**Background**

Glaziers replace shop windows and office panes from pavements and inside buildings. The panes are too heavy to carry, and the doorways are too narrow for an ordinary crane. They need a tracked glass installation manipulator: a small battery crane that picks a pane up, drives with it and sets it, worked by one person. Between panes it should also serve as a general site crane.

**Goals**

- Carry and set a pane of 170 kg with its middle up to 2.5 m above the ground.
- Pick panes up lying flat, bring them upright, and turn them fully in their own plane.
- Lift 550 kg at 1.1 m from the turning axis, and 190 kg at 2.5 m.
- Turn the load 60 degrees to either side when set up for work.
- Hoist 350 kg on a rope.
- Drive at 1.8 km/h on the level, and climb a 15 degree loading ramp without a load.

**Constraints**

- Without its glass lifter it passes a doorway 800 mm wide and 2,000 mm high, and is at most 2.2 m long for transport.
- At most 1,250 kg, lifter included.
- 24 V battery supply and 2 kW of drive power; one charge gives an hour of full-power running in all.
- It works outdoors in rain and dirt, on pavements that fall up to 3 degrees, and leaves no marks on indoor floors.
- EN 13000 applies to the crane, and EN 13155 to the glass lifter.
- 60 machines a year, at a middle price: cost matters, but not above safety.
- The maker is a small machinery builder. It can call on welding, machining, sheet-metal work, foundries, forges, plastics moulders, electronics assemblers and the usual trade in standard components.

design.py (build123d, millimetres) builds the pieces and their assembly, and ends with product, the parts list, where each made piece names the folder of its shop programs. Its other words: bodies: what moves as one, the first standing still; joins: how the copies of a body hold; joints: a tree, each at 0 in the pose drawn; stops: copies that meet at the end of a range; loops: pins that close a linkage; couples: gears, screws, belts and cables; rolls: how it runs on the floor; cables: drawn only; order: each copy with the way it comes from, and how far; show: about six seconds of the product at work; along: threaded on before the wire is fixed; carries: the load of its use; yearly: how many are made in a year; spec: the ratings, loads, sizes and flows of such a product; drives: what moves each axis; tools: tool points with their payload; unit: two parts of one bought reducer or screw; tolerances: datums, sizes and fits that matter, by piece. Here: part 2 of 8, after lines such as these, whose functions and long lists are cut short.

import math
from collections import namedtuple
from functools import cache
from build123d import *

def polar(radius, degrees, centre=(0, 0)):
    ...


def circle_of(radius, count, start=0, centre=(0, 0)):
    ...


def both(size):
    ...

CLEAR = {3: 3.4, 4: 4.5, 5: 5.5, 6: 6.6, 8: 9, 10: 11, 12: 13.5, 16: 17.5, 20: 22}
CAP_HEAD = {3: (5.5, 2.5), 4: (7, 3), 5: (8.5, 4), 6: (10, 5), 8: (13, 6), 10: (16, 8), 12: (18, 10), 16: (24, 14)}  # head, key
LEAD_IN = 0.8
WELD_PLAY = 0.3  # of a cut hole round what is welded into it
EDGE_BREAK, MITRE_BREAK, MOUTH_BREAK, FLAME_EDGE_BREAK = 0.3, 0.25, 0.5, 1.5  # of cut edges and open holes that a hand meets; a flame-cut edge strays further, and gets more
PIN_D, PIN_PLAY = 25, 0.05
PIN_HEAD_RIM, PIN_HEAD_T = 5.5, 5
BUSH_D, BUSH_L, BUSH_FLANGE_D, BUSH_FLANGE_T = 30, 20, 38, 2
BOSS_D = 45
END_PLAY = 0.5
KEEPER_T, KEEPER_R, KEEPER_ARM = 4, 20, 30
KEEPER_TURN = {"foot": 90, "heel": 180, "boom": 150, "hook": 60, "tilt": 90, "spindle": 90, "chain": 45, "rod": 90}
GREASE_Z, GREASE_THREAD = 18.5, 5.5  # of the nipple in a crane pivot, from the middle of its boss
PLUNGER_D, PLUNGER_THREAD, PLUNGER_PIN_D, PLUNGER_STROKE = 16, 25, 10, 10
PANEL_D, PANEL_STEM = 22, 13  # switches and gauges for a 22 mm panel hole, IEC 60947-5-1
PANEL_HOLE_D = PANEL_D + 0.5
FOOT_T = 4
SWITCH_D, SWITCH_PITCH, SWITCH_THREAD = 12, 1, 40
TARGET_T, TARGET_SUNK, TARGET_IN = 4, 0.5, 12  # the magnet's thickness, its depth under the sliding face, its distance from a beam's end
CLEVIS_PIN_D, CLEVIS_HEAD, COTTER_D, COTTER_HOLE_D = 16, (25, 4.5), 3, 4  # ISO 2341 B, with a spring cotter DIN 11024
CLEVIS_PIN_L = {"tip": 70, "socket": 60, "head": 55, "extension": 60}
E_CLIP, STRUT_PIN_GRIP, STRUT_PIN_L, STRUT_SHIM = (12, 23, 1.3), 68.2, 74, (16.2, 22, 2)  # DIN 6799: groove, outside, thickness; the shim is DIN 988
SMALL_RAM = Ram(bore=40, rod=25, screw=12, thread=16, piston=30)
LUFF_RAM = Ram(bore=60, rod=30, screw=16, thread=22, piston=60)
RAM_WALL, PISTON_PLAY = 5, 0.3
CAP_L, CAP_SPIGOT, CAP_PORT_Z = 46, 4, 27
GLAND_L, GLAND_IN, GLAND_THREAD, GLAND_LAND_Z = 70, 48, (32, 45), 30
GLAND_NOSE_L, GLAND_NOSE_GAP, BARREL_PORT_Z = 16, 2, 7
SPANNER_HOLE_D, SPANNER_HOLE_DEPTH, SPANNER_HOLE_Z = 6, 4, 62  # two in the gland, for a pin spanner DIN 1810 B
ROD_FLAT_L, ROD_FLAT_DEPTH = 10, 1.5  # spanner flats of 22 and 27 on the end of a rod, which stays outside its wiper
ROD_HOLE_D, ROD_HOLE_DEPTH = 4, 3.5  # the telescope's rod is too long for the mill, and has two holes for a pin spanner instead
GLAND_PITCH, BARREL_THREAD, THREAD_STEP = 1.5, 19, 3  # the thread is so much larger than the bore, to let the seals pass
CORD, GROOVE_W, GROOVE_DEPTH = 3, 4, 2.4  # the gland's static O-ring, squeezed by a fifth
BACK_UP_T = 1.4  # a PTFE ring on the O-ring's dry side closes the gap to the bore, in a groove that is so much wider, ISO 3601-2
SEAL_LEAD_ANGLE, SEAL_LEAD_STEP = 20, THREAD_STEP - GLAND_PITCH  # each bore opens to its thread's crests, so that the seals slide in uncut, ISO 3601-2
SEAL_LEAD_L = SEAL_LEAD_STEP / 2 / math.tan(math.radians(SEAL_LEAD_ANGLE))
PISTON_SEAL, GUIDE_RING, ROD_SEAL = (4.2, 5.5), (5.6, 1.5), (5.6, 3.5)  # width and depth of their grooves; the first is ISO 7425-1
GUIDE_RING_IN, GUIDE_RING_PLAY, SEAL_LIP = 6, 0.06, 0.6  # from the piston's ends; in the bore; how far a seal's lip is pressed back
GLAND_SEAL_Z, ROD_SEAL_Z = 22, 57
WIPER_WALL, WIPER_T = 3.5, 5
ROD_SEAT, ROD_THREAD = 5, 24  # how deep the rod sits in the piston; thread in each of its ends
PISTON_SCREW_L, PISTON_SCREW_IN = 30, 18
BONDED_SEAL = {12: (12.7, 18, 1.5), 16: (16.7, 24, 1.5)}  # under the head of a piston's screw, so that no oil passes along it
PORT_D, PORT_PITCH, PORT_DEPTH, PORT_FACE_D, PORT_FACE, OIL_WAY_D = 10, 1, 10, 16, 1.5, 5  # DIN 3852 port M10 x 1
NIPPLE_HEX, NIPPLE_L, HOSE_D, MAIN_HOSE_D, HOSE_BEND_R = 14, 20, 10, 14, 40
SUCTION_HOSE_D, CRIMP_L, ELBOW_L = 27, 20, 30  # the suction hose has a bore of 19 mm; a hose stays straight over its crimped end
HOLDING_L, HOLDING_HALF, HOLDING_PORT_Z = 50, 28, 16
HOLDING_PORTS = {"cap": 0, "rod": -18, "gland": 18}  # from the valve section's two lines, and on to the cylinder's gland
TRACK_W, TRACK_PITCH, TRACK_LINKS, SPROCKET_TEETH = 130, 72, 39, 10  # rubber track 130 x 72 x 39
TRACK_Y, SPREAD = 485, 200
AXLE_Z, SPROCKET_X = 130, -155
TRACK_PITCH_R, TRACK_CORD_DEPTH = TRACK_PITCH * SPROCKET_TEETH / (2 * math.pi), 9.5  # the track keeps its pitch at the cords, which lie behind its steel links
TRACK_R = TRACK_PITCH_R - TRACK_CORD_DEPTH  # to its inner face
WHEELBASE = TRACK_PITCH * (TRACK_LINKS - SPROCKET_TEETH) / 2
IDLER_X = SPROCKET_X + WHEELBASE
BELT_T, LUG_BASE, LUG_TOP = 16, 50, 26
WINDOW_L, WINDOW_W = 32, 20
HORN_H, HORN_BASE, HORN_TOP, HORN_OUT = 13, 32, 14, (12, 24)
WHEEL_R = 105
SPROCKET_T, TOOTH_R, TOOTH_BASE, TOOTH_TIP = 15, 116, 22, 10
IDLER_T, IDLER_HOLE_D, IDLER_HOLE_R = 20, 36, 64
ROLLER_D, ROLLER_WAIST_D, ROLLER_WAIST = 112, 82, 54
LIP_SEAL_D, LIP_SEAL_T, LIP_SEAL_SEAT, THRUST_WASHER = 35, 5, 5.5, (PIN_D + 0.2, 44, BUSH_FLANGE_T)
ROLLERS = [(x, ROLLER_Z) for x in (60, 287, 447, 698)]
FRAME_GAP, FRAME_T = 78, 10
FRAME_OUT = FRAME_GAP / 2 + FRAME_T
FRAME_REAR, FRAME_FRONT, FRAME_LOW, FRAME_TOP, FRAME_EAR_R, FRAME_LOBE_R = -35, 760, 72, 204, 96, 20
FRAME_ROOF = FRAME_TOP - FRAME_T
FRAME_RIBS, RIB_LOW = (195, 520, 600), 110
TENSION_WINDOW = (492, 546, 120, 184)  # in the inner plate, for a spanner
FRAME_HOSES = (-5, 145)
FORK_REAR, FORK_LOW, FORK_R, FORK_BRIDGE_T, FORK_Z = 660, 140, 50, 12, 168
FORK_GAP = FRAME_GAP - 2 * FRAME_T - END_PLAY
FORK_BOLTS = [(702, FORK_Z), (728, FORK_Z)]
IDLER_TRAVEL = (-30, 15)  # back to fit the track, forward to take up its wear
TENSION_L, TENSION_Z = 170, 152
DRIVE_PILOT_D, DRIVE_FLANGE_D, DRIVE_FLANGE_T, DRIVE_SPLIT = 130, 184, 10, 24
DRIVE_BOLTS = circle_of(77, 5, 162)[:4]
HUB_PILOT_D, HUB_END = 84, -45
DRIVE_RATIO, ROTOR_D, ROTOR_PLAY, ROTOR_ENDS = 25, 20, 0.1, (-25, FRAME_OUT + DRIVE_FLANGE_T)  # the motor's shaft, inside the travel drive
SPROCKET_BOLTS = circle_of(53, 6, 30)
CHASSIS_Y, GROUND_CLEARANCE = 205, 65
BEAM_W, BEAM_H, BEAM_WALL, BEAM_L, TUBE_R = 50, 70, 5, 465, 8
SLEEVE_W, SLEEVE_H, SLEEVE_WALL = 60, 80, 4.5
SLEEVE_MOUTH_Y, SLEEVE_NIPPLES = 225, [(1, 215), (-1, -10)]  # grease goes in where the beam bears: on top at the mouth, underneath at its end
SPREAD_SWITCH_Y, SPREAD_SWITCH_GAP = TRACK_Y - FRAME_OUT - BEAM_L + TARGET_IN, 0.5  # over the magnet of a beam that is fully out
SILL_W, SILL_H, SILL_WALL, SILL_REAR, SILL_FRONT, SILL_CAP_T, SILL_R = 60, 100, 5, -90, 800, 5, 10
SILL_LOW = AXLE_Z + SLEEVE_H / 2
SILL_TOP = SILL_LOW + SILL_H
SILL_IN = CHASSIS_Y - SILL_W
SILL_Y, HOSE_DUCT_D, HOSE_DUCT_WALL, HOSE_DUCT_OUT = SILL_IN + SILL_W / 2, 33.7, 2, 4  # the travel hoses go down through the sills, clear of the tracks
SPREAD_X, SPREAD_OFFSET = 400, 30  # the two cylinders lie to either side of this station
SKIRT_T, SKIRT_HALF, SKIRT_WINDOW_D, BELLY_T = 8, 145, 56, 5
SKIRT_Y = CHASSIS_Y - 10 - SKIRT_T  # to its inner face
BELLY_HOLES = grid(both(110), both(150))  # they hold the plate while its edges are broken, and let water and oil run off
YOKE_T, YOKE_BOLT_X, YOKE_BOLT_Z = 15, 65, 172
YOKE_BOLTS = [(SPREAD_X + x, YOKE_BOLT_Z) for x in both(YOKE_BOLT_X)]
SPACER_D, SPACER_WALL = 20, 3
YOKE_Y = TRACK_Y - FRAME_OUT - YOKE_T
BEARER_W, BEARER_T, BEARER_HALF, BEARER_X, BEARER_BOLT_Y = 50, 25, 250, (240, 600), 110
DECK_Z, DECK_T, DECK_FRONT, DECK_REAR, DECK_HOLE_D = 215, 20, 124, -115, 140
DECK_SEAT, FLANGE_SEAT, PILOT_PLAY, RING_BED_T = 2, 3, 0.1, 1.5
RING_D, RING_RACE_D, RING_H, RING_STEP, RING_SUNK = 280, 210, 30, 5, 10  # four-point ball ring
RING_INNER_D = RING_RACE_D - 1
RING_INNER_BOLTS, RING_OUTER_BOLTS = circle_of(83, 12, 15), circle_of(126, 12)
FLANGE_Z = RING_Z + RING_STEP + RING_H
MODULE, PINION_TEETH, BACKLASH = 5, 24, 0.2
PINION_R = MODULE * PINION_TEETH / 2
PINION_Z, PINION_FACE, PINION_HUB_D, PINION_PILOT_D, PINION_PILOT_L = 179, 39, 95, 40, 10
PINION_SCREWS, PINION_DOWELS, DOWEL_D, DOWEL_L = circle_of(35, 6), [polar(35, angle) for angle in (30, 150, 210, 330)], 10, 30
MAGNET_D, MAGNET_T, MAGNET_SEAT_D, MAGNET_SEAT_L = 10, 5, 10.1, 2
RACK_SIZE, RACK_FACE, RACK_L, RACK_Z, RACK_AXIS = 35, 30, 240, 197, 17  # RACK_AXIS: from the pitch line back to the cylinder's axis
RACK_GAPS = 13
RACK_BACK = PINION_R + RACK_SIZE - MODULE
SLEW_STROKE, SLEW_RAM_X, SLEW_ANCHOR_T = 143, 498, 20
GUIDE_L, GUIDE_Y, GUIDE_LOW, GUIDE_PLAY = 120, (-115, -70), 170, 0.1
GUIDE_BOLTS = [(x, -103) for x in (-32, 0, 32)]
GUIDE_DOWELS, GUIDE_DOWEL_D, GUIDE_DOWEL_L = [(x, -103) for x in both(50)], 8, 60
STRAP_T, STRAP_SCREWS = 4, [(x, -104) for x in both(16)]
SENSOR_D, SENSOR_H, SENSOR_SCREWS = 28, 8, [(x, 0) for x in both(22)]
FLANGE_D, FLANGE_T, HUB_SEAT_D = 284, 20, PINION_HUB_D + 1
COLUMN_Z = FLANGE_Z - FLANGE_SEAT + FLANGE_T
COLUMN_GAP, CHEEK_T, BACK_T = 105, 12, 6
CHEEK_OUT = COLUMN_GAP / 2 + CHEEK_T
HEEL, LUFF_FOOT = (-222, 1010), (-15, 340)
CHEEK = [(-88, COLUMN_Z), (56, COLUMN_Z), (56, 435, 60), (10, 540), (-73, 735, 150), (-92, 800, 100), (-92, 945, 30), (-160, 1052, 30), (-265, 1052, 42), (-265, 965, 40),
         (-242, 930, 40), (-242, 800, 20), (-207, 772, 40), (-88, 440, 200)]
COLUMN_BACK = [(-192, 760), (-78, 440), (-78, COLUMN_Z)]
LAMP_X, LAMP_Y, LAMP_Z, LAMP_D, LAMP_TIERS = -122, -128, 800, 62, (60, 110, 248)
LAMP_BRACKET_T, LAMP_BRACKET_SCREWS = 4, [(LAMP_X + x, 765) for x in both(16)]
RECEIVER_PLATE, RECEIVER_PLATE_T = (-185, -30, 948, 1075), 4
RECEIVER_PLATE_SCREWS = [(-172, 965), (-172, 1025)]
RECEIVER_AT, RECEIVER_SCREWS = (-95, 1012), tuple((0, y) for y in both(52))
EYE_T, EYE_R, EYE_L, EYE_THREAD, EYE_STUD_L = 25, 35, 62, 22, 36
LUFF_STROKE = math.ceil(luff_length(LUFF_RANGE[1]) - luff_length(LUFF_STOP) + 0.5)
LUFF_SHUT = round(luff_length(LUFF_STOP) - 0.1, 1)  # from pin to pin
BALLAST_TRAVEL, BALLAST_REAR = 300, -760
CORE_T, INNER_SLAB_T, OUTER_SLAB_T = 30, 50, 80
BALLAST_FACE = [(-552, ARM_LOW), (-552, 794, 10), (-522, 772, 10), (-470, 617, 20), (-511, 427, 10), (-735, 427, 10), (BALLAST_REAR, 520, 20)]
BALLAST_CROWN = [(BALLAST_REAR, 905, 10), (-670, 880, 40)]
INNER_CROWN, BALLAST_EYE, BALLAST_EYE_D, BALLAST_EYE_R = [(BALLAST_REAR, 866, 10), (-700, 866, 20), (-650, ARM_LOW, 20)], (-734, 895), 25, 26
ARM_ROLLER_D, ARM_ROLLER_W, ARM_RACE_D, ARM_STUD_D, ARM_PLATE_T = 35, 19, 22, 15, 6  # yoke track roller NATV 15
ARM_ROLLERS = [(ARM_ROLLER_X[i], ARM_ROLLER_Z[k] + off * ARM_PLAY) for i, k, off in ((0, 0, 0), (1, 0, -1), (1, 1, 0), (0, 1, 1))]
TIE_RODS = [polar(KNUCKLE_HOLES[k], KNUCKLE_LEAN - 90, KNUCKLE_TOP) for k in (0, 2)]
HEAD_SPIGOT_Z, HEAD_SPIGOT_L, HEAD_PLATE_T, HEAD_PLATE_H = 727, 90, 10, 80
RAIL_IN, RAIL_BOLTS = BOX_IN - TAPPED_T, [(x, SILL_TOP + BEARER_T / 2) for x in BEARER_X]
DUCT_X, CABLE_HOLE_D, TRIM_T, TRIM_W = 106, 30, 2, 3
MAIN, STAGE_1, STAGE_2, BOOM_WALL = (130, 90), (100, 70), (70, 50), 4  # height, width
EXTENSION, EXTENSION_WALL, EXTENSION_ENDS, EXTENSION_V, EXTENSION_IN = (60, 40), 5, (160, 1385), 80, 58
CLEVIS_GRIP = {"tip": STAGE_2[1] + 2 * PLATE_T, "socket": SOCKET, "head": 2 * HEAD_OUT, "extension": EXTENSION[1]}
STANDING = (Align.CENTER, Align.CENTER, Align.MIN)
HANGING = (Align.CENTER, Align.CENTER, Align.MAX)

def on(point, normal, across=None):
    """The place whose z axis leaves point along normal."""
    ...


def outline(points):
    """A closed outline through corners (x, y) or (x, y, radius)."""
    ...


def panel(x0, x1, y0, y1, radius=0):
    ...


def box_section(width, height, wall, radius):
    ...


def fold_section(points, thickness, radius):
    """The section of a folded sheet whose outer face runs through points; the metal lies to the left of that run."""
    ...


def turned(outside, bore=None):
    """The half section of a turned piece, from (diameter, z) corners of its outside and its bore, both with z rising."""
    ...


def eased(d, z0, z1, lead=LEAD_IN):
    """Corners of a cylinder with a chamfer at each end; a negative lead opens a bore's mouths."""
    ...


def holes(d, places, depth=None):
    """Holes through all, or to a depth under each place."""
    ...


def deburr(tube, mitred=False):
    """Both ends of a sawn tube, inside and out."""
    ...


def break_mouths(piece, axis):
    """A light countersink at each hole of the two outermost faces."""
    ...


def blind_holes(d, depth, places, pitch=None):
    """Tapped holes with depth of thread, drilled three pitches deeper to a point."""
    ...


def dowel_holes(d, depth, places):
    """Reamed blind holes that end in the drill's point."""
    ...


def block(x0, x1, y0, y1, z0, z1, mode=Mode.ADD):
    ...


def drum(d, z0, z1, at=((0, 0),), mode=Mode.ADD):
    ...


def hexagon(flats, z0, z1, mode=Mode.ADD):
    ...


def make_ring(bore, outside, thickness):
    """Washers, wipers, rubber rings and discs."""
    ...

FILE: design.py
# ======== Pivots ========


def boss_length(gap):
    """The length of a bushed boss that turns between two faces."""
    return gap - 2 * BUSH_FLANGE_T - END_PLAY


def boss_ends(gap):
    """The places of a boss's two bushes."""
    return [on((0, 0, s * boss_length(gap) / 2), (0, 0, s)) for s in both(1)]


@cache
def pivot_boss(gap):
    half = boss_length(gap) / 2
    with BuildPart() as part:
        revolve(turned(eased(BOSS_D, -half, half), eased(BUSH_D, -half, half, -LEAD_IN)), Axis.Z)
    return part.part


GREASE_PORT = on((0, BOSS_D / 2, GREASE_Z), (0, 1, 0))


@cache
def greased_boss(gap):
    """The grease goes into the room between its two bushes."""
    with BuildPart() as part:
        add(pivot_boss(gap))
        holes(6, [GREASE_PORT], (BOSS_D - PIN_D) / 2)
    return part.part


@cache
def make_grease_nipple():
    with BuildPart() as part:
        revolve(turned([(6, -GREASE_THREAD), (6, 3), (4, 5), (6.5, 8), (4.5, 10.5)]), Axis.Z)
        hexagon(7, 0, 3)
    return part.part


@cache
def headed_pin(grip, d=PIN_D, screw=10, play=PIN_PLAY):
    """The head bears at z = 0; a keeper is screwed to the other end."""
    shank, head = d - play, d + 2 * PIN_HEAD_RIM
    with BuildPart() as part:
        revolve(turned([(shank - 2 * LEAD_IN, -grip), (shank, LEAD_IN - grip), (shank, 0), (head, 0), *eased(head, 0, PIN_HEAD_T)[2:]]), Axis.Z)
        blind_holes(screw, 2 * screw, [on((0, 0, -grip), (0, 0, -1))])
    return part.part


def clevis_outline(length, *corners):
    """The head bears at z = 0."""
    shank, (head, high) = CLEVIS_PIN_D - 0.1, CLEVIS_HEAD
    return turned([*eased(shank, -length, 0, 1.5)[:2], *corners, (shank, 0), (head, 0), *eased(head, 0, high, 1.5)[2:]])


def cotter_z(grip):
    return grip + COTTER_HOLE_D / 2


@cache
def clevis_pin(use):
    """The extension's pin has a second cotter hole, for its work in the angled section's arm."""
    grips = [CLEVIS_GRIP[use], *([STAGE_2[1]] if use == "extension" else [])]
    with BuildPart() as part:
        revolve(clevis_outline(CLEVIS_PIN_L[use]), Axis.Z)
        holes(COTTER_HOLE_D, [on((0, 0, -cotter_z(grip)), (1, 0, 0)) for grip in grips])
    return part.part


@cache
def make_strut_pin():
    floor, width = E_CLIP[0], E_CLIP[2] + 0.05
    with BuildPart() as part:
        revolve(clevis_outline(STRUT_PIN_L, *groove(CLEVIS_PIN_D - 0.1, -STRUT_PIN_GRIP - width / 2, floor, width)), Axis.Z)
    return part.part


@cache
def make_strut_clip():
    floor, outside, thick = E_CLIP
    with BuildPart() as part:
        add(make_ring(floor, outside, thick))
        block(0, outside, *both(0.43 * floor), 0, thick, Mode.SUBTRACT)
    return part.part


@cache
def make_spring_cotter():
    """Its straight leg lies along x; its waved leg snaps over the side of the pin."""
    bow = (CLEVIS_PIN_D + COTTER_D) / 2 - 0.2
    with BuildPart() as part:
        with BuildLine() as wire:
            FilletPolyline((24, 0), (-36, 0), (-36, 15), (-22, 15), (-12, 4), (-6, bow), (6, bow), (12, 4), (22, 10), radius=4)
        with BuildSketch(Plane(wire.line @ 0, z_dir=(1, 0, 0))):
            Circle(COTTER_D / 2)
        sweep(path=wire.line)
    return part.part


@cache
def make_position_switch():
    """z = 0 is its sensing face."""
    with BuildPart() as part:
        drum(SWITCH_D, 0, SWITCH_THREAD)
        drum(8, SWITCH_THREAD, SWITCH_THREAD + 6)
    return part.part


@cache
def fixed_axle(length):
    with BuildPart() as part:
        revolve(turned(eased(PIN_D - PIN_PLAY, -length / 2, length / 2)), Axis.Z)
        blind_holes(12, 20, [on((0, 0, s * length / 2), (0, 0, s)) for s in both(1)])
    return part.part


@cache
def make_pin_keeper():
    with BuildPart() as part:
        with BuildSketch():
            Circle(KEEPER_R)
            SlotCenterPoint((KEEPER_ARM / 2, 0), (0, 0), 20)
        extrude(amount=KEEPER_T)
        Hole(CLEAR[10] / 2)
        holes(CLEAR[6], [(KEEPER_ARM, 0)])
    return part.part


@cache
def make_plunger_body():
    """z = 0 is its nose."""
    with BuildPart() as part:
        drum(PLUNGER_D, 0, PLUNGER_THREAD)
        hexagon(19, PLUNGER_THREAD, PLUNGER_THREAD + 8)
        Hole(PLUNGER_PIN_D / 2 + 0.03)
    return part.part


@cache
def make_plunger_pin():
    knob = PLUNGER_THREAD + 8
    with BuildPart() as part:
        revolve(turned([*eased(PLUNGER_PIN_D, -PLUNGER_STROKE, 0)[:2], (PLUNGER_PIN_D, knob), (18, knob), (18, knob + 8), *eased(28, knob + 10, knob + 20, 2)[1:]]),
                Axis.Z)
    return part.part


@cache
def make_panel_nut():
    with BuildPart() as part:
        hexagon(27, 0, 6)
        Hole(PANEL_D / 2)
    return part.part


@cache
def panel_device(d, high):
    """A round button, switch or dial on a threaded stem; the panel's face is z = 0."""
    with BuildPart() as part:
        revolve(turned([(PANEL_D, -PANEL_STEM), (PANEL_D, 0), (d, 0), (d, high - 2), (d - 4, high), (d - 8, high), (d - 9, high - 1.5)],
                       [(0, -PANEL_STEM), (0, high - 1.5)]), Axis.Z)
    return part.part


def foot(places, screw, rim=9):
    """The flat foot of a bought unit, with its screw holes."""
    xs, ys = zip(*places)
    extrude(panel(min(xs) - rim, max(xs) + rim, min(ys) - rim, max(ys) + rim, rim / 2), FOOT_T)
    holes(CLEAR[screw], places)


@cache
def footed_case(length, width, height, places, screw):
    with BuildPart() as part:
        foot(places, screw)
        extrude(panel(*both(length / 2), *both(width / 2), 4), height)
    return part.part


# ======== Hydraulic cylinders; z = 0 is the back of the cap, the ports face +x ========


def ram_d(ram):
    return ram.bore + 2 * RAM_WALL


def ram_length(ram, stroke):
    return CAP_L + CAP_SPIGOT + stroke + ram.piston + GLAND_L


def port_at(ram, z):
    return on((ram_d(ram) / 2 - PORT_FACE, 0, z), (1, 0, 0), (0, 0, -1))


def oil_way_x(ram):
    return ram_d(ram) / 2 - PORT_FACE - PORT_DEPTH - OIL_WAY_D / 2 - 0.5


def groove(d, z, floor, width=GROOVE_W):
    """Corners of a seal groove in a shaft or a bore."""
    return [(d, z - width / 2), (floor, z - width / 2), (floor, z + width / 2), (d, z + width / 2)]


def seal_bore(ram):
    return ram.bore - 2 * GROOVE_DEPTH - 0.2


@cache
def ram_cap(ram, bolted=True):
    outside, spigot, top = ram_d(ram), ram.bore - WELD_PLAY, CAP_L + CAP_SPIGOT
    with BuildPart() as part:
        revolve(turned([*eased(outside, 0, CAP_L)[:2], (outside, CAP_L), (spigot, CAP_L), *eased(spigot, CAP_L, top)[2:]]), Axis.Z)
        if bolted:
            blind_holes(ram.screw, ram.thread, [on((0, 0, 0), (0, 0, -1))])
        with Locations(port_at(ram, CAP_PORT_Z)):
            Cylinder(PORT_FACE_D / 2, PORT_FACE, align=STANDING, mode=Mode.SUBTRACT)
        blind_holes(PORT_D, PORT_DEPTH, [port_at(ram, CAP_PORT_Z)], PORT_PITCH)
        drum(OIL_WAY_D, CAP_PORT_Z, top, [(oil_way_x(ram), 0)], Mode.SUBTRACT)
    return part.part


def mouth_z(ram, stroke):
    return ram_length(ram, stroke) - GLAND_L + GLAND_IN


def barrel_port(ram, stroke):
    return on((ram_d(ram) / 2, 0, ram_length(ram, stroke) - GLAND_L + BARREL_PORT_Z), (1, 0, 0), (0, 0, -1))


def seal_lead_in(ram, z):
    """Corners of the cone with which a barrel's bore ends at z; its edges are polished round."""
    return [(ram.bore, z - SEAL_LEAD_L), (ram.bore + SEAL_LEAD_STEP, z)]


@cache
def ram_barrel(ram, stroke):
    """Honed cylinder tube, threaded at the mouth for the gland."""
    mouth, thread = mouth_z(ram, stroke), ram.bore + THREAD_STEP
    bore = [(ram.bore, CAP_L), *seal_lead_in(ram, mouth - BARREL_THREAD), (thread, mouth - BARREL_THREAD), *eased(thread, 0, mouth, -0.5)[2:]]
    with BuildPart() as part:
        revolve(turned([(ram_d(ram), CAP_L), (ram_d(ram), mouth)], bore), Axis.Z)
        holes(OIL_WAY_D, [barrel_port(ram, stroke)], 2 * RAM_WALL)
    return part.part


@cache
def ram_gland(ram):
    """z = 0 is its inner face, on which the piston stops."""
    spigot, thread, land, wiper = ram.bore - 0.1, ram.bore + THREAD_STEP, ram.rod + 0.08, ram.rod + 2 * WIPER_WALL
    (start, end), nose = GLAND_THREAD, ram.bore - 2 * GLAND_NOSE_GAP
    seat = groove(spigot, GLAND_SEAL_Z + BACK_UP_T / 2, spigot - 2 * GROOVE_DEPTH, GROOVE_W + BACK_UP_T)
    outside = [*eased(nose, 0, GLAND_NOSE_L)[:2], (nose, GLAND_NOSE_L), (spigot, GLAND_NOSE_L + GLAND_NOSE_GAP), *seat,
               (spigot, start), (thread, start + THREAD_STEP / 2), (thread, end), (spigot, end), (spigot, GLAND_IN), (ram_d(ram), GLAND_IN), *eased(ram_d(ram), 0, GLAND_L)[2:]]
    bore = [(ram.rod + 3, 0), (ram.rod + 3, GLAND_LAND_Z - 1.5), (land, GLAND_LAND_Z), *groove(land, ROD_SEAL_Z, ram.rod + 2 * ROD_SEAL[1], ROD_SEAL[0]),
            (land, GLAND_L - WIPER_T), (wiper, GLAND_L - WIPER_T), *eased(wiper, 0, GLAND_L, -0.5)[2:]]
    with BuildPart() as part:
        revolve(turned(outside, bore), Axis.Z)
        dowel_holes(SPANNER_HOLE_D, SPANNER_HOLE_DEPTH, [on((0, y, SPANNER_HOLE_Z), (0, y, 0)) for y in both(ram_d(ram) / 2)])
    return part.part


def back_up_ring(ram):
    """It is opened at its angle cut to go into the groove, and fills it from the floor to the bore."""
    return make_ring(ram.bore - 2 * GROOVE_DEPTH - 0.1, ram.bore, BACK_UP_T)


def piston_screw_z(ram):
    return ram.piston - ROD_SEAT - PISTON_SCREW_L + PISTON_SCREW_IN


def piston_rings(ram):
    """The places of guide ring, seal and guide ring."""
    return GUIDE_RING_IN, ram.piston / 2, ram.piston - GUIDE_RING_IN


@cache
def ram_piston(ram):
    d, head, seat, floor = ram.bore - PISTON_PLAY, CAP_HEAD[ram.screw][0] + 2, ram.rod + PIN_PLAY, ram.piston - ROD_SEAT
    skin, hole, ledge = eased(d, 0, ram.piston), ram.screw + 0.5, piston_screw_z(ram) + BONDED_SEAL[ram.screw][2]
    bore = [(head, 0), (head, ledge), (hole, ledge), (hole, floor), (seat, floor), *eased(seat, 0, ram.piston, -0.5)[2:]]
    grooves = [corner for z, (width, depth) in zip(piston_rings(ram), (GUIDE_RING, PISTON_SEAL, GUIDE_RING)) for corner in groove(d, z, ram.bore - 2 * depth, width)]
    with BuildPart() as part:
        revolve(turned([*skin[:2], *grooves, *skin[2:]], bore), Axis.Z)
    return part.part


@cache
def piston_seal(ram):
    half, floor = PISTON_SEAL[0] / 2 - 0.1, ram.bore - 2 * PISTON_SEAL[1]
    with BuildPart() as part:
        revolve(turned(eased(ram.bore + 2 * SEAL_LIP, -half, half, 1), [(floor, -half), (floor, half)]), Axis.Z)
    return part.part


@cache
def guide_ring(ram):
    """A slit band; it keeps the piston off the bore."""
    half = GUIDE_RING[0] / 2 - 0.1
    with BuildPart() as part:
        drum(ram.bore - GUIDE_RING_PLAY, -half, half)
        Hole(ram.bore / 2 - GUIDE_RING[1])
        block(0, ram.bore, -1, 1, -half, half, Mode.SUBTRACT)
    return part.part


@cache
def rod_seal(ram):
    """A U-ring that opens toward the oil."""
    half, outside, lip = ROD_SEAL[0] / 2 - 0.3, ram.rod + 2 * ROD_SEAL[1], ram.rod - 2 * SEAL_LIP
    with BuildPart() as part:
        revolve(turned([(outside, -half), (outside, half)], [(lip, -half), (ram.rod, 0), (ram.rod, half)]), Axis.Z)
        revolve(Plane.XZ * outline([(ram.rod / 2 + 1.2, -half), (outside / 2 - 1.2, -half), ((ram.rod + outside) / 4, 0)]), Axis.Z, mode=Mode.SUBTRACT)
    return part.part


@cache
def ram_rod(ram, length, flats=True):
    """Ground and chromed piston rod, tapped at both ends."""
    with BuildPart() as part:
        revolve(turned(eased(ram.rod, 0, length)), Axis.Z)
        blind_holes(ram.screw, ROD_THREAD, [on((0, 0, 0), (0, 0, -1)), on((0, 0, length), (0, 0, 1))])
        if flats:
            with Locations(*[(0, y, length) for y in both(ram.rod / 2)]):
                Box(ram.rod, 2 * ROD_FLAT_DEPTH, ROD_FLAT_L, align=HANGING, mode=Mode.SUBTRACT)
        else:
            dowel_holes(ROD_HOLE_D, ROD_HOLE_DEPTH, [on((0, y, length - ROD_FLAT_L / 2), (0, y, 0)) for y in both(ram.rod / 2)])
    return part.part


@cache
def make_ram_cap():
    return ram_cap(SMALL_RAM)


@cache
def make_ram_gland():
    return ram_gland(SMALL_RAM)


@cache
def make_ram_piston():
    return ram_piston(SMALL_RAM)


@cache
def make_hose_nipple():
    with BuildPart() as part:
        drum(PORT_D, 2 - PORT_DEPTH, NIPPLE_L)
        hexagon(NIPPLE_HEX, 0, 10)
        Hole(OIL_WAY_D / 2)
    return part.part


def saddle(ram, high):
    """The foot of a fitting that is welded to a barrel, whose crown is z = 0."""
    drum(NIPPLE_HEX, -2, high)
    with Locations(on((0, 0, -ram_d(ram) / 2), (1, 0, 0))):
        Cylinder(ram_d(ram) / 2, 2 * NIPPLE_HEX, mode=Mode.SUBTRACT)


@cache
def make_port_nipple():
    with BuildPart() as part:
        saddle(SMALL_RAM, NIPPLE_L / 2)
        drum(PORT_D, 0, NIPPLE_L)
        Hole(OIL_WAY_D / 2)
    return part.part


def make_port_elbow():
    """Its outlet points along x, down the barrel to the holding valve."""
    high = HOLDING_PORT_Z - PORT_FACE
    with BuildPart() as part:
        saddle(LUFF_RAM, high + NIPPLE_HEX / 2)
        with Locations(on((0, 0, high), (1, 0, 0))):
            Cylinder(PORT_D / 2, ELBOW_L, align=STANDING)
            Cylinder(OIL_WAY_D / 2, ELBOW_L, align=STANDING, mode=Mode.SUBTRACT)
        drum(OIL_WAY_D + 1, -2, high + OIL_WAY_D, mode=Mode.SUBTRACT)
    return part.part


@cache
def make_holding_valve():
    """Its hollow bolt holds it on the cap's port; x runs back along the cylinder. The rod side's oil passes through it too: it holds both sides, and each line pilots the other open."""
    with BuildPart() as part:
        drum(PORT_D, 2 - PORT_DEPTH, 0)
        drum(NIPPLE_HEX, 0, PORT_FACE + 1)
        block(-HOLDING_L, 15, *both(HOLDING_HALF), PORT_FACE + 1, 28)
        hexagon(NIPPLE_HEX, 28, 34)
        with Locations(*[on((-HOLDING_L, y, HOLDING_PORT_Z), (-1, 0, 0)) for y in HOLDING_PORTS.values()]):
            Cylinder(NIPPLE_HEX / 2, NIPPLE_L, align=STANDING)
    return part.part


class Fitted(namedtuple("Fitted", "ram at stroke out")):
    """A cylinder in its place, with its rod out by so much."""

    @property
    def gland(self):
        return self.at * Pos(0, 0, ram_length(self.ram, self.stroke) - GLAND_L)

    @property
    def piston(self):
        return self.at * Pos(0, 0, CAP_L + CAP_SPIGOT + self.out)

    @property
    def rod(self):
        return self.piston * Pos(0, 0, self.ram.piston - ROD_SEAT)

    @property
    def screw(self):
        return self.piston * on((0, 0, piston_screw_z(self.ram)), (0, 0, -1))

    @property
    def ports(self):
        return [self.at * port_at(self.ram, CAP_PORT_Z), self.at * barrel_port(self.ram, self.stroke)]

    @property
    def axis(self):
        return way(self.at, (0, 0, 1))


def rod_length(ram, out, reach):
    """The rod that ends reach beyond the cap's back when it is out by so much."""
    return reach - (CAP_L + CAP_SPIGOT + out + ram.piston - ROD_SEAT)


# ======== Tracks ========


def track_links(phase):
    """One place for each link of the track, from under the sprocket forward; its y axis points inward."""
    arc, places = math.pi * TRACK_PITCH_R, []
    for link in range(TRACK_LINKS):
        upper, run = divmod((link + phase) * TRACK_PITCH, WHEELBASE + arc)
        angle = math.degrees(max(run - WHEELBASE, 0) / TRACK_PITCH_R)
        place = Pos(min(run, WHEELBASE), 0) * Rot(0, 0, angle) * Pos(0, -TRACK_R)
        places.append(Pos(WHEELBASE, 0) * Rot(0, 0, 180) * place if upper else place)
    return places


def track_loop(radius):
    with BuildSketch() as sketch:
        SlotCenterPoint((WHEELBASE / 2, 0), (0, 0), 2 * radius)
    return sketch.sketch


@cache
def make_rubber_track():
    tread = AXLE_Z - TRACK_R
    lug = outline([(-LUG_BASE / 2, -8), (-LUG_TOP / 2, -tread - 1), (LUG_TOP / 2, -tread - 1), (LUG_BASE / 2, -8)])
    horn = outline([(-HORN_BASE / 2, -4), (HORN_BASE / 2, -4), (HORN_TOP / 2, HORN_H), (-HORN_TOP / 2, HORN_H)])
    with BuildPart() as part:
        for start, end, phase in ((-TRACK_W / 2, -WINDOW_W / 2, 0.25), (WINDOW_W / 2, TRACK_W / 2, 0.75)):
            with BuildSketch(Plane.XY.offset(start)):
                add(track_loop(TRACK_R + BELT_T))
                with Locations(*track_links(phase)):
                    add(lug)
                add(track_loop(AXLE_Z), mode=Mode.INTERSECT)
                add(track_loop(TRACK_R), mode=Mode.SUBTRACT)
            extrude(amount=end - start)
        with BuildSketch():
            add(track_loop(TRACK_R + BELT_T))
            add(track_loop(TRACK_R), mode=Mode.SUBTRACT)
            with Locations(*track_links(0)):
                Rectangle(WINDOW_L, 3 * BELT_T, mode=Mode.SUBTRACT)
        extrude(amount=WINDOW_W / 2, both=True)
        with BuildSketch(Plane.XY.offset(HORN_OUT[0]), Plane.XY.offset(-HORN_OUT[1])):
            with Locations(*track_links(0.5)):
                add(horn)
        extrude(amount=HORN_OUT[1] - HORN_OUT[0])
    return part.part


def frame_side():
    """What the inner and the outer plate of a track frame have in common."""
    with BuildSketch() as sketch:
        add(panel(FRAME_REAR, FRAME_FRONT, FRAME_LOW, FRAME_TOP, 5))
        with Locations(*ROLLERS):
            Circle(FRAME_LOBE_R)
        with Locations(*ROLLERS, *YOKE_BOLTS):
            Circle(CLEAR[12] / 2, mode=Mode.SUBTRACT)
        rear, front = (x + travel for (x, _), travel in zip(FORK_BOLTS, IDLER_TRAVEL))
        with Locations(((rear + front) / 2, FORK_Z)):
            SlotCenterToCenter(front - rear, CLEAR[10], mode=Mode.SUBTRACT)
    return sketch.sketch


@cache
def make_frame_outer_plate():
    with BuildPart() as part:
        with BuildSketch():
            add(frame_side())
            add(panel(SPROCKET_X, 0, FRAME_LOW, FRAME_TOP))
            with Locations((SPROCKET_X, AXLE_Z)):
                Circle(FRAME_EAR_R)
        extrude(amount=FRAME_T)
        holes(DRIVE_PILOT_D + WELD_PLAY, [(SPROCKET_X, AXLE_Z)])
        holes(10, [(SPROCKET_X + x, AXLE_Z + z) for x, z in DRIVE_BOLTS])
    return part.part


@cache
def make_frame_inner_plate():
    with BuildPart() as part:
        extrude(frame_side(), FRAME_T)
        holes(26, [(SPREAD_X + x, AXLE_Z) for x in both(SPREAD_OFFSET)])  # for the head of the rod's bolt
        holes(36, [FRAME_HOSES])
        extrude(panel(*TENSION_WINDOW, 8), FRAME_T, mode=Mode.SUBTRACT)
    return part.part


@cache
def make_frame_roof():
    with BuildPart() as part:
        extrude(panel(FRAME_REAR + 5, FRAME_FRONT - 5, *both(FRAME_GAP / 2)), FRAME_T)
    return part.part


@cache
def make_frame_rib():
    with BuildPart() as part:
        extrude(panel(*both(FRAME_GAP / 2), RIB_LOW, FRAME_ROOF), FRAME_T)
        holes(CLEAR[16], [(0, TENSION_Z)])
    return part.part


@cache
def make_frame_spacer():
    with BuildPart() as part:
        drum(SPACER_D, *both(FRAME_GAP / 2))
        Hole(SPACER_D / 2 - SPACER_WALL)
    return part.part


@cache
def make_spread_beam():
    with BuildPart() as part:
        extrude(box_section(BEAM_W, BEAM_H, BEAM_WALL, TUBE_R), BEAM_L)
        holes(MAGNET_SEAT_D, [on((0, BEAM_H / 2, TARGET_IN), (0, 1, 0))], 2 * BEAM_WALL)
    return part.part


@cache
def make_spread_yoke():
    """Ties the cylinder's rod to the track frame; turned over, it serves the other side."""
    half = YOKE_BOLT_X + 20
    with BuildPart() as part:
        extrude(outline([(-half, YOKE_BOLT_Z + 20, 10), (-half, YOKE_BOLT_Z - 20, 10), (-50, AXLE_Z - 22, 10), (50, AXLE_Z - 22, 10), (half, YOKE_BOLT_Z - 20, 10),
                         (half, YOKE_BOLT_Z + 20, 10)]), YOKE_T)
        holes(12, [(x, YOKE_BOLT_Z) for x in both(YOKE_BOLT_X)])
        holes(CLEAR[12], [(-SPREAD_OFFSET, AXLE_Z)])
    return part.part


def sealed_bore(half):
    """Corners of the bushes' bore, with a seal's seat at each end."""
    seat, floor = eased(LIP_SEAL_D, -half, half, -0.5), half - LIP_SEAL_SEAT
    return [*seat[:2], (LIP_SEAL_D, -floor), *eased(BUSH_D, -floor, floor, -LEAD_IN), (LIP_SEAL_D, floor), *seat[2:]]


@cache
def make_lip_seal():
    """z = 0 is the face toward the grease; the dust lip is outside."""
    lip, waist = PIN_D - PIN_PLAY - SEAL_LIP, PIN_D + 1.5
    with BuildPart() as part:
        revolve(turned([(LIP_SEAL_D, 0), (LIP_SEAL_D, LIP_SEAL_T)], [(waist, 0), (lip, 1), (waist, LIP_SEAL_T / 2), (lip, LIP_SEAL_T - 1), (waist, LIP_SEAL_T)]), Axis.Z)
    return part.part


@cache
def make_track_roller():
    half, waist = boss_length(FRAME_GAP) / 2, ROLLER_WAIST / 2
    skin = eased(ROLLER_D, -half, half, 1.5)
    with BuildPart() as part:
        revolve(turned([*skin[:2], (ROLLER_D, -waist), (ROLLER_WAIST_D, -waist), (ROLLER_WAIST_D, waist), (ROLLER_D, waist), *skin[2:]], sealed_bore(half)), Axis.Z)
    return part.part


@cache
def make_roller_axle():
    return fixed_axle(FRAME_GAP)


@cache
def make_idler_axle():
    return fixed_axle(FORK_GAP)


@cache
def make_idler_hub():
    half = boss_length(FORK_GAP) / 2
    with BuildPart() as part:
        revolve(turned(eased(BOSS_D, -half, half), sealed_bore(half)), Axis.Z)
    return part.part


@cache
def make_idler_wheel():
    with BuildPart() as part:
        drum(2 * WHEEL_R, 0, IDLER_T)
        Hole((BOSS_D + WELD_PLAY) / 2)
        holes(IDLER_HOLE_D, circle_of(IDLER_HOLE_R, 6))
    return part.part


@cache
def make_idler_fork():
    top = FRAME_ROOF - END_PLAY
    with BuildPart() as part:
        with BuildSketch():
            add(outline([(FORK_REAR, FORK_LOW), (FRAME_FRONT + 5, FORK_LOW, 10), (FRAME_FRONT + 25, AXLE_Z - FORK_R + 10, 10), (IDLER_X, AXLE_Z - FORK_R + 10),
                         (IDLER_X, AXLE_Z + FORK_R - 10),
                         (FRAME_FRONT + 40, top, 20), (FORK_REAR, top)]))
            with Locations((IDLER_X, AXLE_Z)):
                Circle(FORK_R)
        extrude(amount=FRAME_T)
        holes(CLEAR[12], [(IDLER_X, AXLE_Z)])
        holes(10, FORK_BOLTS)
    return part.part


@cache
def make_fork_bridge():
    with BuildPart() as part:
        extrude(panel(*both(FORK_GAP / 2), FORK_LOW, FRAME_ROOF - 6), FORK_BRIDGE_T)
    return part.part


@cache
def make_sprocket():
    root = WHEEL_R - 3
    tooth = outline([(-TOOTH_BASE / 2, -root), (-TOOTH_TIP / 2, -TOOTH_R, 3), (TOOTH_TIP / 2, -TOOTH_R, 3), (TOOTH_BASE / 2, -root)])
    with BuildPart() as part:
        with BuildSketch():
            Circle(WHEEL_R)
            with PolarLocations(0, SPROCKET_TEETH):
                add(tooth)
        extrude(amount=SPROCKET_T)
        Hole((HUB_PILOT_D + WELD_PLAY) / 2)
        holes(CLEAR[10], SPROCKET_BOLTS)
    return part.part

@cache
def make_travel_motor():
    """The fixed half of the travel drive; z is "out"."""
    face = FRAME_OUT + DRIVE_FLANGE_T
    with BuildPart() as part:
        drum(DRIVE_PILOT_D, DRIVE_SPLIT, FRAME_OUT)
        with BuildSketch(Plane.XY.offset(FRAME_OUT)):  # the flange is cut away on both sides of the port block
            Circle(DRIVE_FLANGE_D / 2)
            add(panel(*both(DRIVE_FLANGE_D), 42, DRIVE_FLANGE_D), mode=Mode.SUBTRACT)
            add(panel(-55, 55, 32, 72, 4))
        extrude(amount=DRIVE_FLANGE_T)
        drum(110, face, face + 4)
        extrude(Plane.XY.offset(face) * panel(-55, 55, 32, 72, 4), TRACK_W / 2 - face)
        hexagon(19, face, TRACK_W / 2)
        drum(80, DRIVE_SPLIT, FRAME_OUT + 3, mode=Mode.SUBTRACT)
        drum(ROTOR_D + ROTOR_PLAY, *ROTOR_ENDS, mode=Mode.SUBTRACT)
        holes(CLEAR[10], DRIVE_BOLTS)
    return part.part


@cache
def make_travel_hub():
    with BuildPart() as part:
        revolve(turned([*eased(HUB_PILOT_D, HUB_END, 0, 4)[:2], (HUB_PILOT_D, SPROCKET_T / 2), (DRIVE_PILOT_D - 4, SPROCKET_T / 2),
                        (DRIVE_PILOT_D - 4, DRIVE_SPLIT - 0.2),
                        (79.9, DRIVE_SPLIT - 0.2), (79.9, FRAME_OUT + 2.8)]), Axis.Z)
        drum(ROTOR_D + ROTOR_PLAY, *ROTOR_ENDS, mode=Mode.SUBTRACT)
        holes(10, SPROCKET_BOLTS)
    return part.part


@cache
def make_travel_rotor():
    """The motor's shaft: the spring brake holds it, and it drives the hub through the planetary stages, which are left undrawn"""
    with BuildPart() as part:
        revolve(turned(eased(ROTOR_D, ROTOR_ENDS[0] + ROTOR_PLAY, ROTOR_ENDS[1] - ROTOR_PLAY)), Axis.Z)
    return part.part


# ======== Chassis and slew unit ========


def sleeve_wall(side, z, out=0):
    """On the top (1) or the bottom (-1) of a sleeve."""
    return on((0, side * (SLEEVE_H / 2 + out), z), (0, side, 0))


@cache
def make_sleeve():
    """Its mouth is toward +z."""
    with BuildPart() as part:
        extrude(Plane.XY.offset(-CHASSIS_Y) * box_section(SLEEVE_W, SLEEVE_H, SLEEVE_WALL, TUBE_R), CHASSIS_Y + SLEEVE_MOUTH_Y)
        deburr(part.part)
        holes(6, [sleeve_wall(*at) for at in SLEEVE_NIPPLES], 2 * SLEEVE_WALL)
    return part.part


@cache
def make_front_sleeve():
    with BuildPart() as part:
        add(make_sleeve())
        holes(SWITCH_D, [sleeve_wall(1, SPREAD_SWITCH_Y)], 2 * SLEEVE_WALL)
    return part.part


@cache
def make_sill():
    with BuildPart() as part:
        extrude(box_section(SILL_W, SILL_H, SILL_WALL, SILL_R), SILL_FRONT - SILL_REAR)
        deburr(part.part)
        holes(HOSE_DUCT_D + WELD_PLAY, [on((0, 0, DUCT_X - SILL_REAR), (0, 1, 0))])
    return part.part


@cache
def make_hose_duct():
    with BuildPart() as part:
        drum(HOSE_DUCT_D, -HOSE_DUCT_OUT, SILL_H + HOSE_DUCT_OUT)
        Hole(HOSE_DUCT_D / 2 - HOSE_DUCT_WALL)
    return part.part


@cache
def make_sill_cap():
    with BuildPart() as part:
        extrude(panel(*both(SILL_W / 2 - 2), *both(SILL_H / 2 - 2), 8), SILL_CAP_T)
        holes(6, [(0, 14 - SILL_H / 2)])  # vent and drain
    return part.part


@cache
def make_skirt():
    with BuildPart() as part:
        extrude(panel(*both(SKIRT_HALF), GROUND_CLEARANCE, SILL_LOW), SKIRT_T)
        with BuildSketch(), Locations((-SPREAD_OFFSET, AXLE_Z)):  # the cylinder goes in here, with its port
            Circle(SKIRT_WINDOW_D / 2)
            SlotOverall(ram_d(SMALL_RAM) / 2 + NIPPLE_L + 5, NIPPLE_HEX + 4, align=(Align.MAX, Align.CENTER))
        extrude(amount=SKIRT_T, mode=Mode.SUBTRACT)
        holes(CLEAR[12], [(SPREAD_OFFSET, AXLE_Z)])
    return part.part


@cache
def make_belly_plate():
    with BuildPart() as part:
        extrude(panel(*both(SKIRT_HALF), *both(SKIRT_Y)), BELLY_T)
        holes(CLEAR[8], BELLY_HOLES)
        break_mouths(part.part, Axis.Z)
    return part.part


@cache
def make_deck():
    with BuildPart() as part:
        with BuildSketch():
            add(outline([(DECK_FRONT, -SILL_IN), (DECK_FRONT, SILL_IN), (SILL_REAR, SILL_IN), (DECK_REAR, 60, 40), (DECK_REAR, -60, 40), (SILL_REAR, -SILL_IN)]))
        extrude(amount=DECK_T)
        Hole(DECK_HOLE_D / 2)
        drum(RING_INNER_D + PILOT_PLAY, DECK_T - DECK_SEAT - RING_BED_T, DECK_T, mode=Mode.SUBTRACT)
        holes(10, RING_INNER_BOLTS + GUIDE_BOLTS)
        holes(GUIDE_DOWEL_D, GUIDE_DOWELS)
    return part.part


@cache
def make_slew_anchor():
    with BuildPart() as part:
        extrude(panel(*both(SILL_IN), SILL_LOW + 10, SILL_TOP - 10), SLEW_ANCHOR_T)
        holes(CLEAR[12], [(-PINION_R - RACK_AXIS, RACK_Z)])
    return part.part


@cache
def make_bearer():
    with BuildPart() as part:
        extrude(panel(*both(BEARER_W / 2), -BEARER_HALF, RAIL_IN, 5), BEARER_T)
        holes(CLEAR[8], [(0, y) for y in both(BEARER_BOLT_Y)])
        blind_holes(8, 14, [on((0, RAIL_IN, BEARER_T / 2), (0, 1, 0))])
    return part.part


def ball_race(play):
    return Plane.XZ * outline([polar(7 + play, 90 * k, (RING_RACE_D / 2, (RING_H + RING_STEP) / 2)) for k in range(4)])


@cache
def make_ring_inner():
    with BuildPart() as part:
        drum(RING_INNER_D, 0, RING_H)
        revolve(ball_race(0), Axis.Z)
        Hole(DECK_HOLE_D / 2)
        with Locations(*[(x, y, RING_H) for x, y in RING_INNER_BOLTS]):
            CounterBoreHole(CLEAR[10] / 2, 9, RING_SUNK)
    return part.part


@cache
def make_ring_outer():
    with BuildPart() as part:
        drum(RING_D, RING_STEP, RING_STEP + RING_H)
        Hole(RING_RACE_D / 2)
        revolve(ball_race(0.07), Axis.Z, mode=Mode.SUBTRACT)
        holes(10, RING_OUTER_BOLTS)
    return part.part


def ring_bed(bore, outside, bolts):
    with BuildPart() as part:
        add(make_ring(bore, outside, RING_BED_T))
        holes(CLEAR[10], bolts)
    return part.part


def involute_teeth():
    """The pinion's outline, with a tooth on its x axis."""
    base, tip, root = PINION_R * math.cos(math.radians(20)), PINION_R + MODULE, PINION_R - 1.25 * MODULE
    roll = lambda r: math.degrees(math.tan(math.acos(base / r)) - math.acos(base / r))
    half = lambda r: 90 / PINION_TEETH - math.degrees(BACKLASH / 2 / PINION_R) + roll(PINION_R) - roll(r)
    radii = [base + (tip - base) * k / 5 for k in range(6)]
    with BuildSketch() as sketch:
        with BuildLine():
            for angle in (360 * k / PINION_TEETH for k in range(PINION_TEETH)):
                for s in both(1):
                    Line(polar(root, angle + s * half(base)), polar(base, angle + s * half(base)))
                    Spline(*[polar(r, angle + s * half(r)) for r in radii])
                RadiusArc(polar(tip, angle - half(tip)), polar(tip, angle + half(tip)), -tip)
                RadiusArc(polar(root, angle + half(base)), polar(root, angle + 360 / PINION_TEETH - half(base)), -root)
        make_face()
        fillet([v for v in sketch.vertices() if math.hypot(v.X, v.Y) < root + 0.1], 0.44 * MODULE)
    return sketch.sketch


@cache
def make_slew_pinion():
    shoulder = FLANGE_Z - PINION_Z
    with BuildPart() as part:
        extrude(involute_teeth(), PINION_FACE)
        revolve(turned([(PINION_HUB_D, PINION_FACE), *eased(PINION_HUB_D, 0, shoulder)[2:], (PINION_PILOT_D - PIN_PLAY, shoulder),
                        *eased(PINION_PILOT_D - PIN_PLAY, 0, shoulder + PINION_PILOT_L)[2:]]), Axis.Z)
        blind_holes(12, 24, [(x, y, shoulder) for x, y in PINION_SCREWS])
        dowel_holes(DOWEL_D, DOWEL_L - (COLUMN_Z - FLANGE_Z) + 3, [(x, y, shoulder) for x, y in PINION_DOWELS])
        drum(MAGNET_SEAT_D, 0, MAGNET_SEAT_L, mode=Mode.SUBTRACT)
    return part.part


@cache
def make_slew_rack():
    """Along x, with its pitch line on the axis and a gap in the middle."""
    pitch, lean = math.pi * MODULE, math.tan(math.radians(20))
    half = pitch / 4 + BACKLASH / 2
    gap = outline([(-half - MODULE * lean, MODULE), (-half + 1.25 * MODULE * lean, -1.25 * MODULE), (half - 1.25 * MODULE * lean, -1.25 * MODULE),
                   (half + MODULE * lean, MODULE)])
    with BuildPart() as part:
        with BuildSketch():
            add(panel(*both(RACK_L / 2), MODULE - RACK_SIZE, MODULE))
            with GridLocations(pitch, 0, RACK_GAPS, 1):
                add(gap, mode=Mode.SUBTRACT)
        extrude(amount=RACK_FACE / 2, both=True)
        blind_holes(12, ROD_THREAD, [on((RACK_L / 2, -RACK_AXIS, 0), (1, 0, 0))])
    return part.part


@cache
def make_rack_guide():
    with BuildPart() as part:
        block(*both(GUIDE_L / 2), *GUIDE_Y, GUIDE_LOW, DECK_Z)
        block(*both(GUIDE_L / 2), -RACK_BACK - GUIDE_PLAY, GUIDE_Y[1], *(RACK_Z + z for z in both(RACK_FACE / 2 + GUIDE_PLAY)), Mode.SUBTRACT)
        holes(CLEAR[10], [(x, y, DECK_Z) for x, y in GUIDE_BOLTS])
        holes(GUIDE_DOWEL_D, [(x, y, DECK_Z) for x, y in GUIDE_DOWELS])
        blind_holes(5, 10, [on((x, y, GUIDE_LOW), (0, 0, -1)) for x, y in STRAP_SCREWS])
    return part.part


@cache
def make_sensor_strap():
    with BuildPart() as part:
        extrude(outline([(-22, GUIDE_Y[0] - 6, 4), (22, GUIDE_Y[0] - 6, 4), (22, -80), (31, -20, 5), (31, 22, 5), (-31, 22, 5), (-31, -20, 5), (-22, -80)]), STRAP_T)
        holes(CLEAR[5], STRAP_SCREWS)
        holes(18, GUIDE_BOLTS[1:2])
        holes(4, SENSOR_SCREWS)
        Hole((SENSOR_D + 1) / 2)
    return part.part


@cache
def make_slew_sensor():
    """Its flange bears at z = 0."""
    with BuildPart() as part:
        drum(SENSOR_D, -8, SENSOR_H)
        with BuildSketch():
            SlotOverall(56, 20)
        extrude(amount=-4)
        holes(CLEAR[4], SENSOR_SCREWS)
    return part.part


@cache
def make_spread_barrel():
    return ram_barrel(SMALL_RAM, SPREAD)


@cache
def make_spread_rod():
    return ram_rod(SMALL_RAM, rod_length(SMALL_RAM, SPREAD, SKIRT_Y + YOKE_Y))


@cache
def make_slew_barrel():
    return ram_barrel(SMALL_RAM, SLEW_STROKE)


@cache
def make_slew_rod():
    return ram_rod(SMALL_RAM, rod_length(SMALL_RAM, SLEW_STROKE / 2, SLEW_RAM_X - RACK_L / 2))


# ======== Column ========


@cache
def make_column_flange():
    with BuildPart() as part:
        drum(FLANGE_D, FLANGE_SEAT + RING_BED_T, FLANGE_T)
        drum(RING_RACE_D - PILOT_PLAY, 0, FLANGE_T)
        drum(HUB_SEAT_D, 0, FLANGE_SEAT, mode=Mode.SUBTRACT)
        Hole(PINION_PILOT_D / 2)
        holes(CLEAR[10], RING_OUTER_BOLTS)
        holes(CLEAR[12], PINION_SCREWS)
        holes(DOWEL_D, PINION_DOWELS)
    return part.part


def keeper_hole(pin, turn):
    return polar(KEEPER_ARM, turn, pin)


@cache
def make_column_cheek():
    with BuildPart() as part:
        extrude(outline(CHEEK), CHEEK_T)
        holes(PIN_D, [HEEL, LUFF_FOOT])
        holes(ARM_STUD_D, ARM_ROLLERS)
        holes(6, [keeper_hole(HEEL, KEEPER_TURN["heel"]), keeper_hole(LUFF_FOOT, KEEPER_TURN["foot"]), *LAMP_BRACKET_SCREWS, *RECEIVER_PLATE_SCREWS])
    return part.part


@cache
def make_column_back():
    with BuildPart() as part:
        extrude(fold_section(COLUMN_BACK, BACK_T, 15), COLUMN_GAP / 2, both=True)
    return part.part


@cache
def make_column_pin():
    return headed_pin(2 * CHEEK_OUT + END_PLAY)


@cache
def make_column_boss():
    return greased_boss(COLUMN_GAP)


@cache
def make_lamp_bracket():
    """Its shelf is z = 0; x is the machine's."""
    low, wall = LAMP_BRACKET_SCREWS[0][1] - 12 - LAMP_Z, -CHEEK_OUT - LAMP_Y
    with BuildPart() as part:
        extrude(Plane.YZ * fold_section([(wall, low), (wall, 0), (-LAMP_D / 2, 0)], LAMP_BRACKET_T, LAMP_BRACKET_T), 27, both=True)
        holes(PANEL_HOLE_D, [(0, 0)])
        holes(CLEAR[6], [on((x - LAMP_X, wall, z - LAMP_Z), (0, 1, 0)) for x, z in LAMP_BRACKET_SCREWS])
    return part.part


@cache
def make_signal_base():
    with BuildPart() as part:
        revolve(turned([(PANEL_D, -PANEL_STEM), (PANEL_D, 0), (LAMP_D, 0), (LAMP_D, 12), (LAMP_D - 4, 14), (LAMP_D - 4, 20), (LAMP_D, 22), (LAMP_D, LAMP_TIERS[0])]),
                Axis.Z)
    return part.part


@cache
def make_signal_red_tier():
    with BuildPart() as part:
        drum(LAMP_D, *LAMP_TIERS[:2])
    return part.part


@cache
def make_signal_clear_tiers():
    low, top = LAMP_TIERS[1:]
    seam = (low + top) / 2
    with BuildPart() as part:
        revolve(turned([(LAMP_D, low), (LAMP_D, seam - 2), (LAMP_D - 4, seam), (LAMP_D, seam + 2), (LAMP_D, top - 12), (LAMP_D - 6, top - 4), (LAMP_D - 20, top)]),
                Axis.Z)
    return part.part


@cache
def make_receiver_plate():
    with BuildPart() as part:
        extrude(panel(*RECEIVER_PLATE, 6), RECEIVER_PLATE_T)
        holes(CLEAR[6], RECEIVER_PLATE_SCREWS)
        holes(4, [(RECEIVER_AT[0] + x, RECEIVER_AT[1] + z) for x, z in RECEIVER_SCREWS])
    return part.part


def make_radio_receiver():
    return footed_case(110, 84, 42, RECEIVER_SCREWS, 4)


@cache
def make_cap_eye():
    """Welded to the luff cylinder's cap, in a jig that sets its pin square to the port; the cap lies toward +x."""
    with BuildPart() as part:
        with BuildSketch():
            Circle(EYE_R)
            add(outline([(10, -EYE_R + 2), (EYE_L, -22), (EYE_L, 22), (10, EYE_R - 2)]))
        extrude(amount=EYE_T)
        Hole((BOSS_D + WELD_PLAY) / 2)
    return part.part


def make_luff_eye():
    """Screwed tight on the rod, which turns in its barrel to meet the boom's pin."""
    with BuildPart() as part:
        add(make_cap_eye())
        blind_holes(LUFF_RAM.screw, EYE_THREAD, [on((EYE_L, 0, EYE_T / 2), (1, 0, 0))])
    return part.part


def make_luff_cap():
    return ram_cap(LUFF_RAM, bolted=False)


def make_luff_barrel():
    return ram_barrel(LUFF_RAM, LUFF_STROKE)


def make_luff_gland():
    return ram_gland(LUFF_RAM)


def make_luff_piston():
    return ram_piston(LUFF_RAM)


def make_luff_rod():
    return ram_rod(LUFF_RAM, rod_length(LUFF_RAM, 0, LUFF_SHUT - 2 * EYE_L))


# ======== Ballast and what is stowed on it ========


def head_pocket():
    """Corners of the notch in which the stowed head's spigot lies."""
    step, end, plate, low = BALLAST_REAR + HEAD_PLATE_T + 6, BALLAST_REAR + HEAD_PLATE_T + HEAD_SPIGOT_L + 5, HEAD_PLATE_H / 2 + 3, HEAD_SPIGOT_Z - EXTENSION[0] / 2
    top = low + EXTENSION[0] + 2
    return [(BALLAST_REAR, HEAD_SPIGOT_Z - plate), (step, HEAD_SPIGOT_Z - plate, 3), (step, low), (end, low, 3), (end, top, 3), (step, top), (step, HEAD_SPIGOT_Z + plate, 3),
            (BALLAST_REAR, HEAD_SPIGOT_Z + plate)]


def ballast_slab(thickness, back):
    with BuildPart() as part:
        extrude(outline(BALLAST_FACE + back), thickness)
        chamfer([edge for face in part.faces().filter_by(Plane.XY) for edge in face.outer_wire().edges()], FLAME_EDGE_BREAK)
        holes(CLEAR[16], TIE_RODS)
    return part.part


@cache
def make_inner_slab():
    return ballast_slab(INNER_SLAB_T, head_pocket() + INNER_CROWN)


@cache
def make_outer_slab():
    return ballast_slab(OUTER_SLAB_T, BALLAST_CROWN)
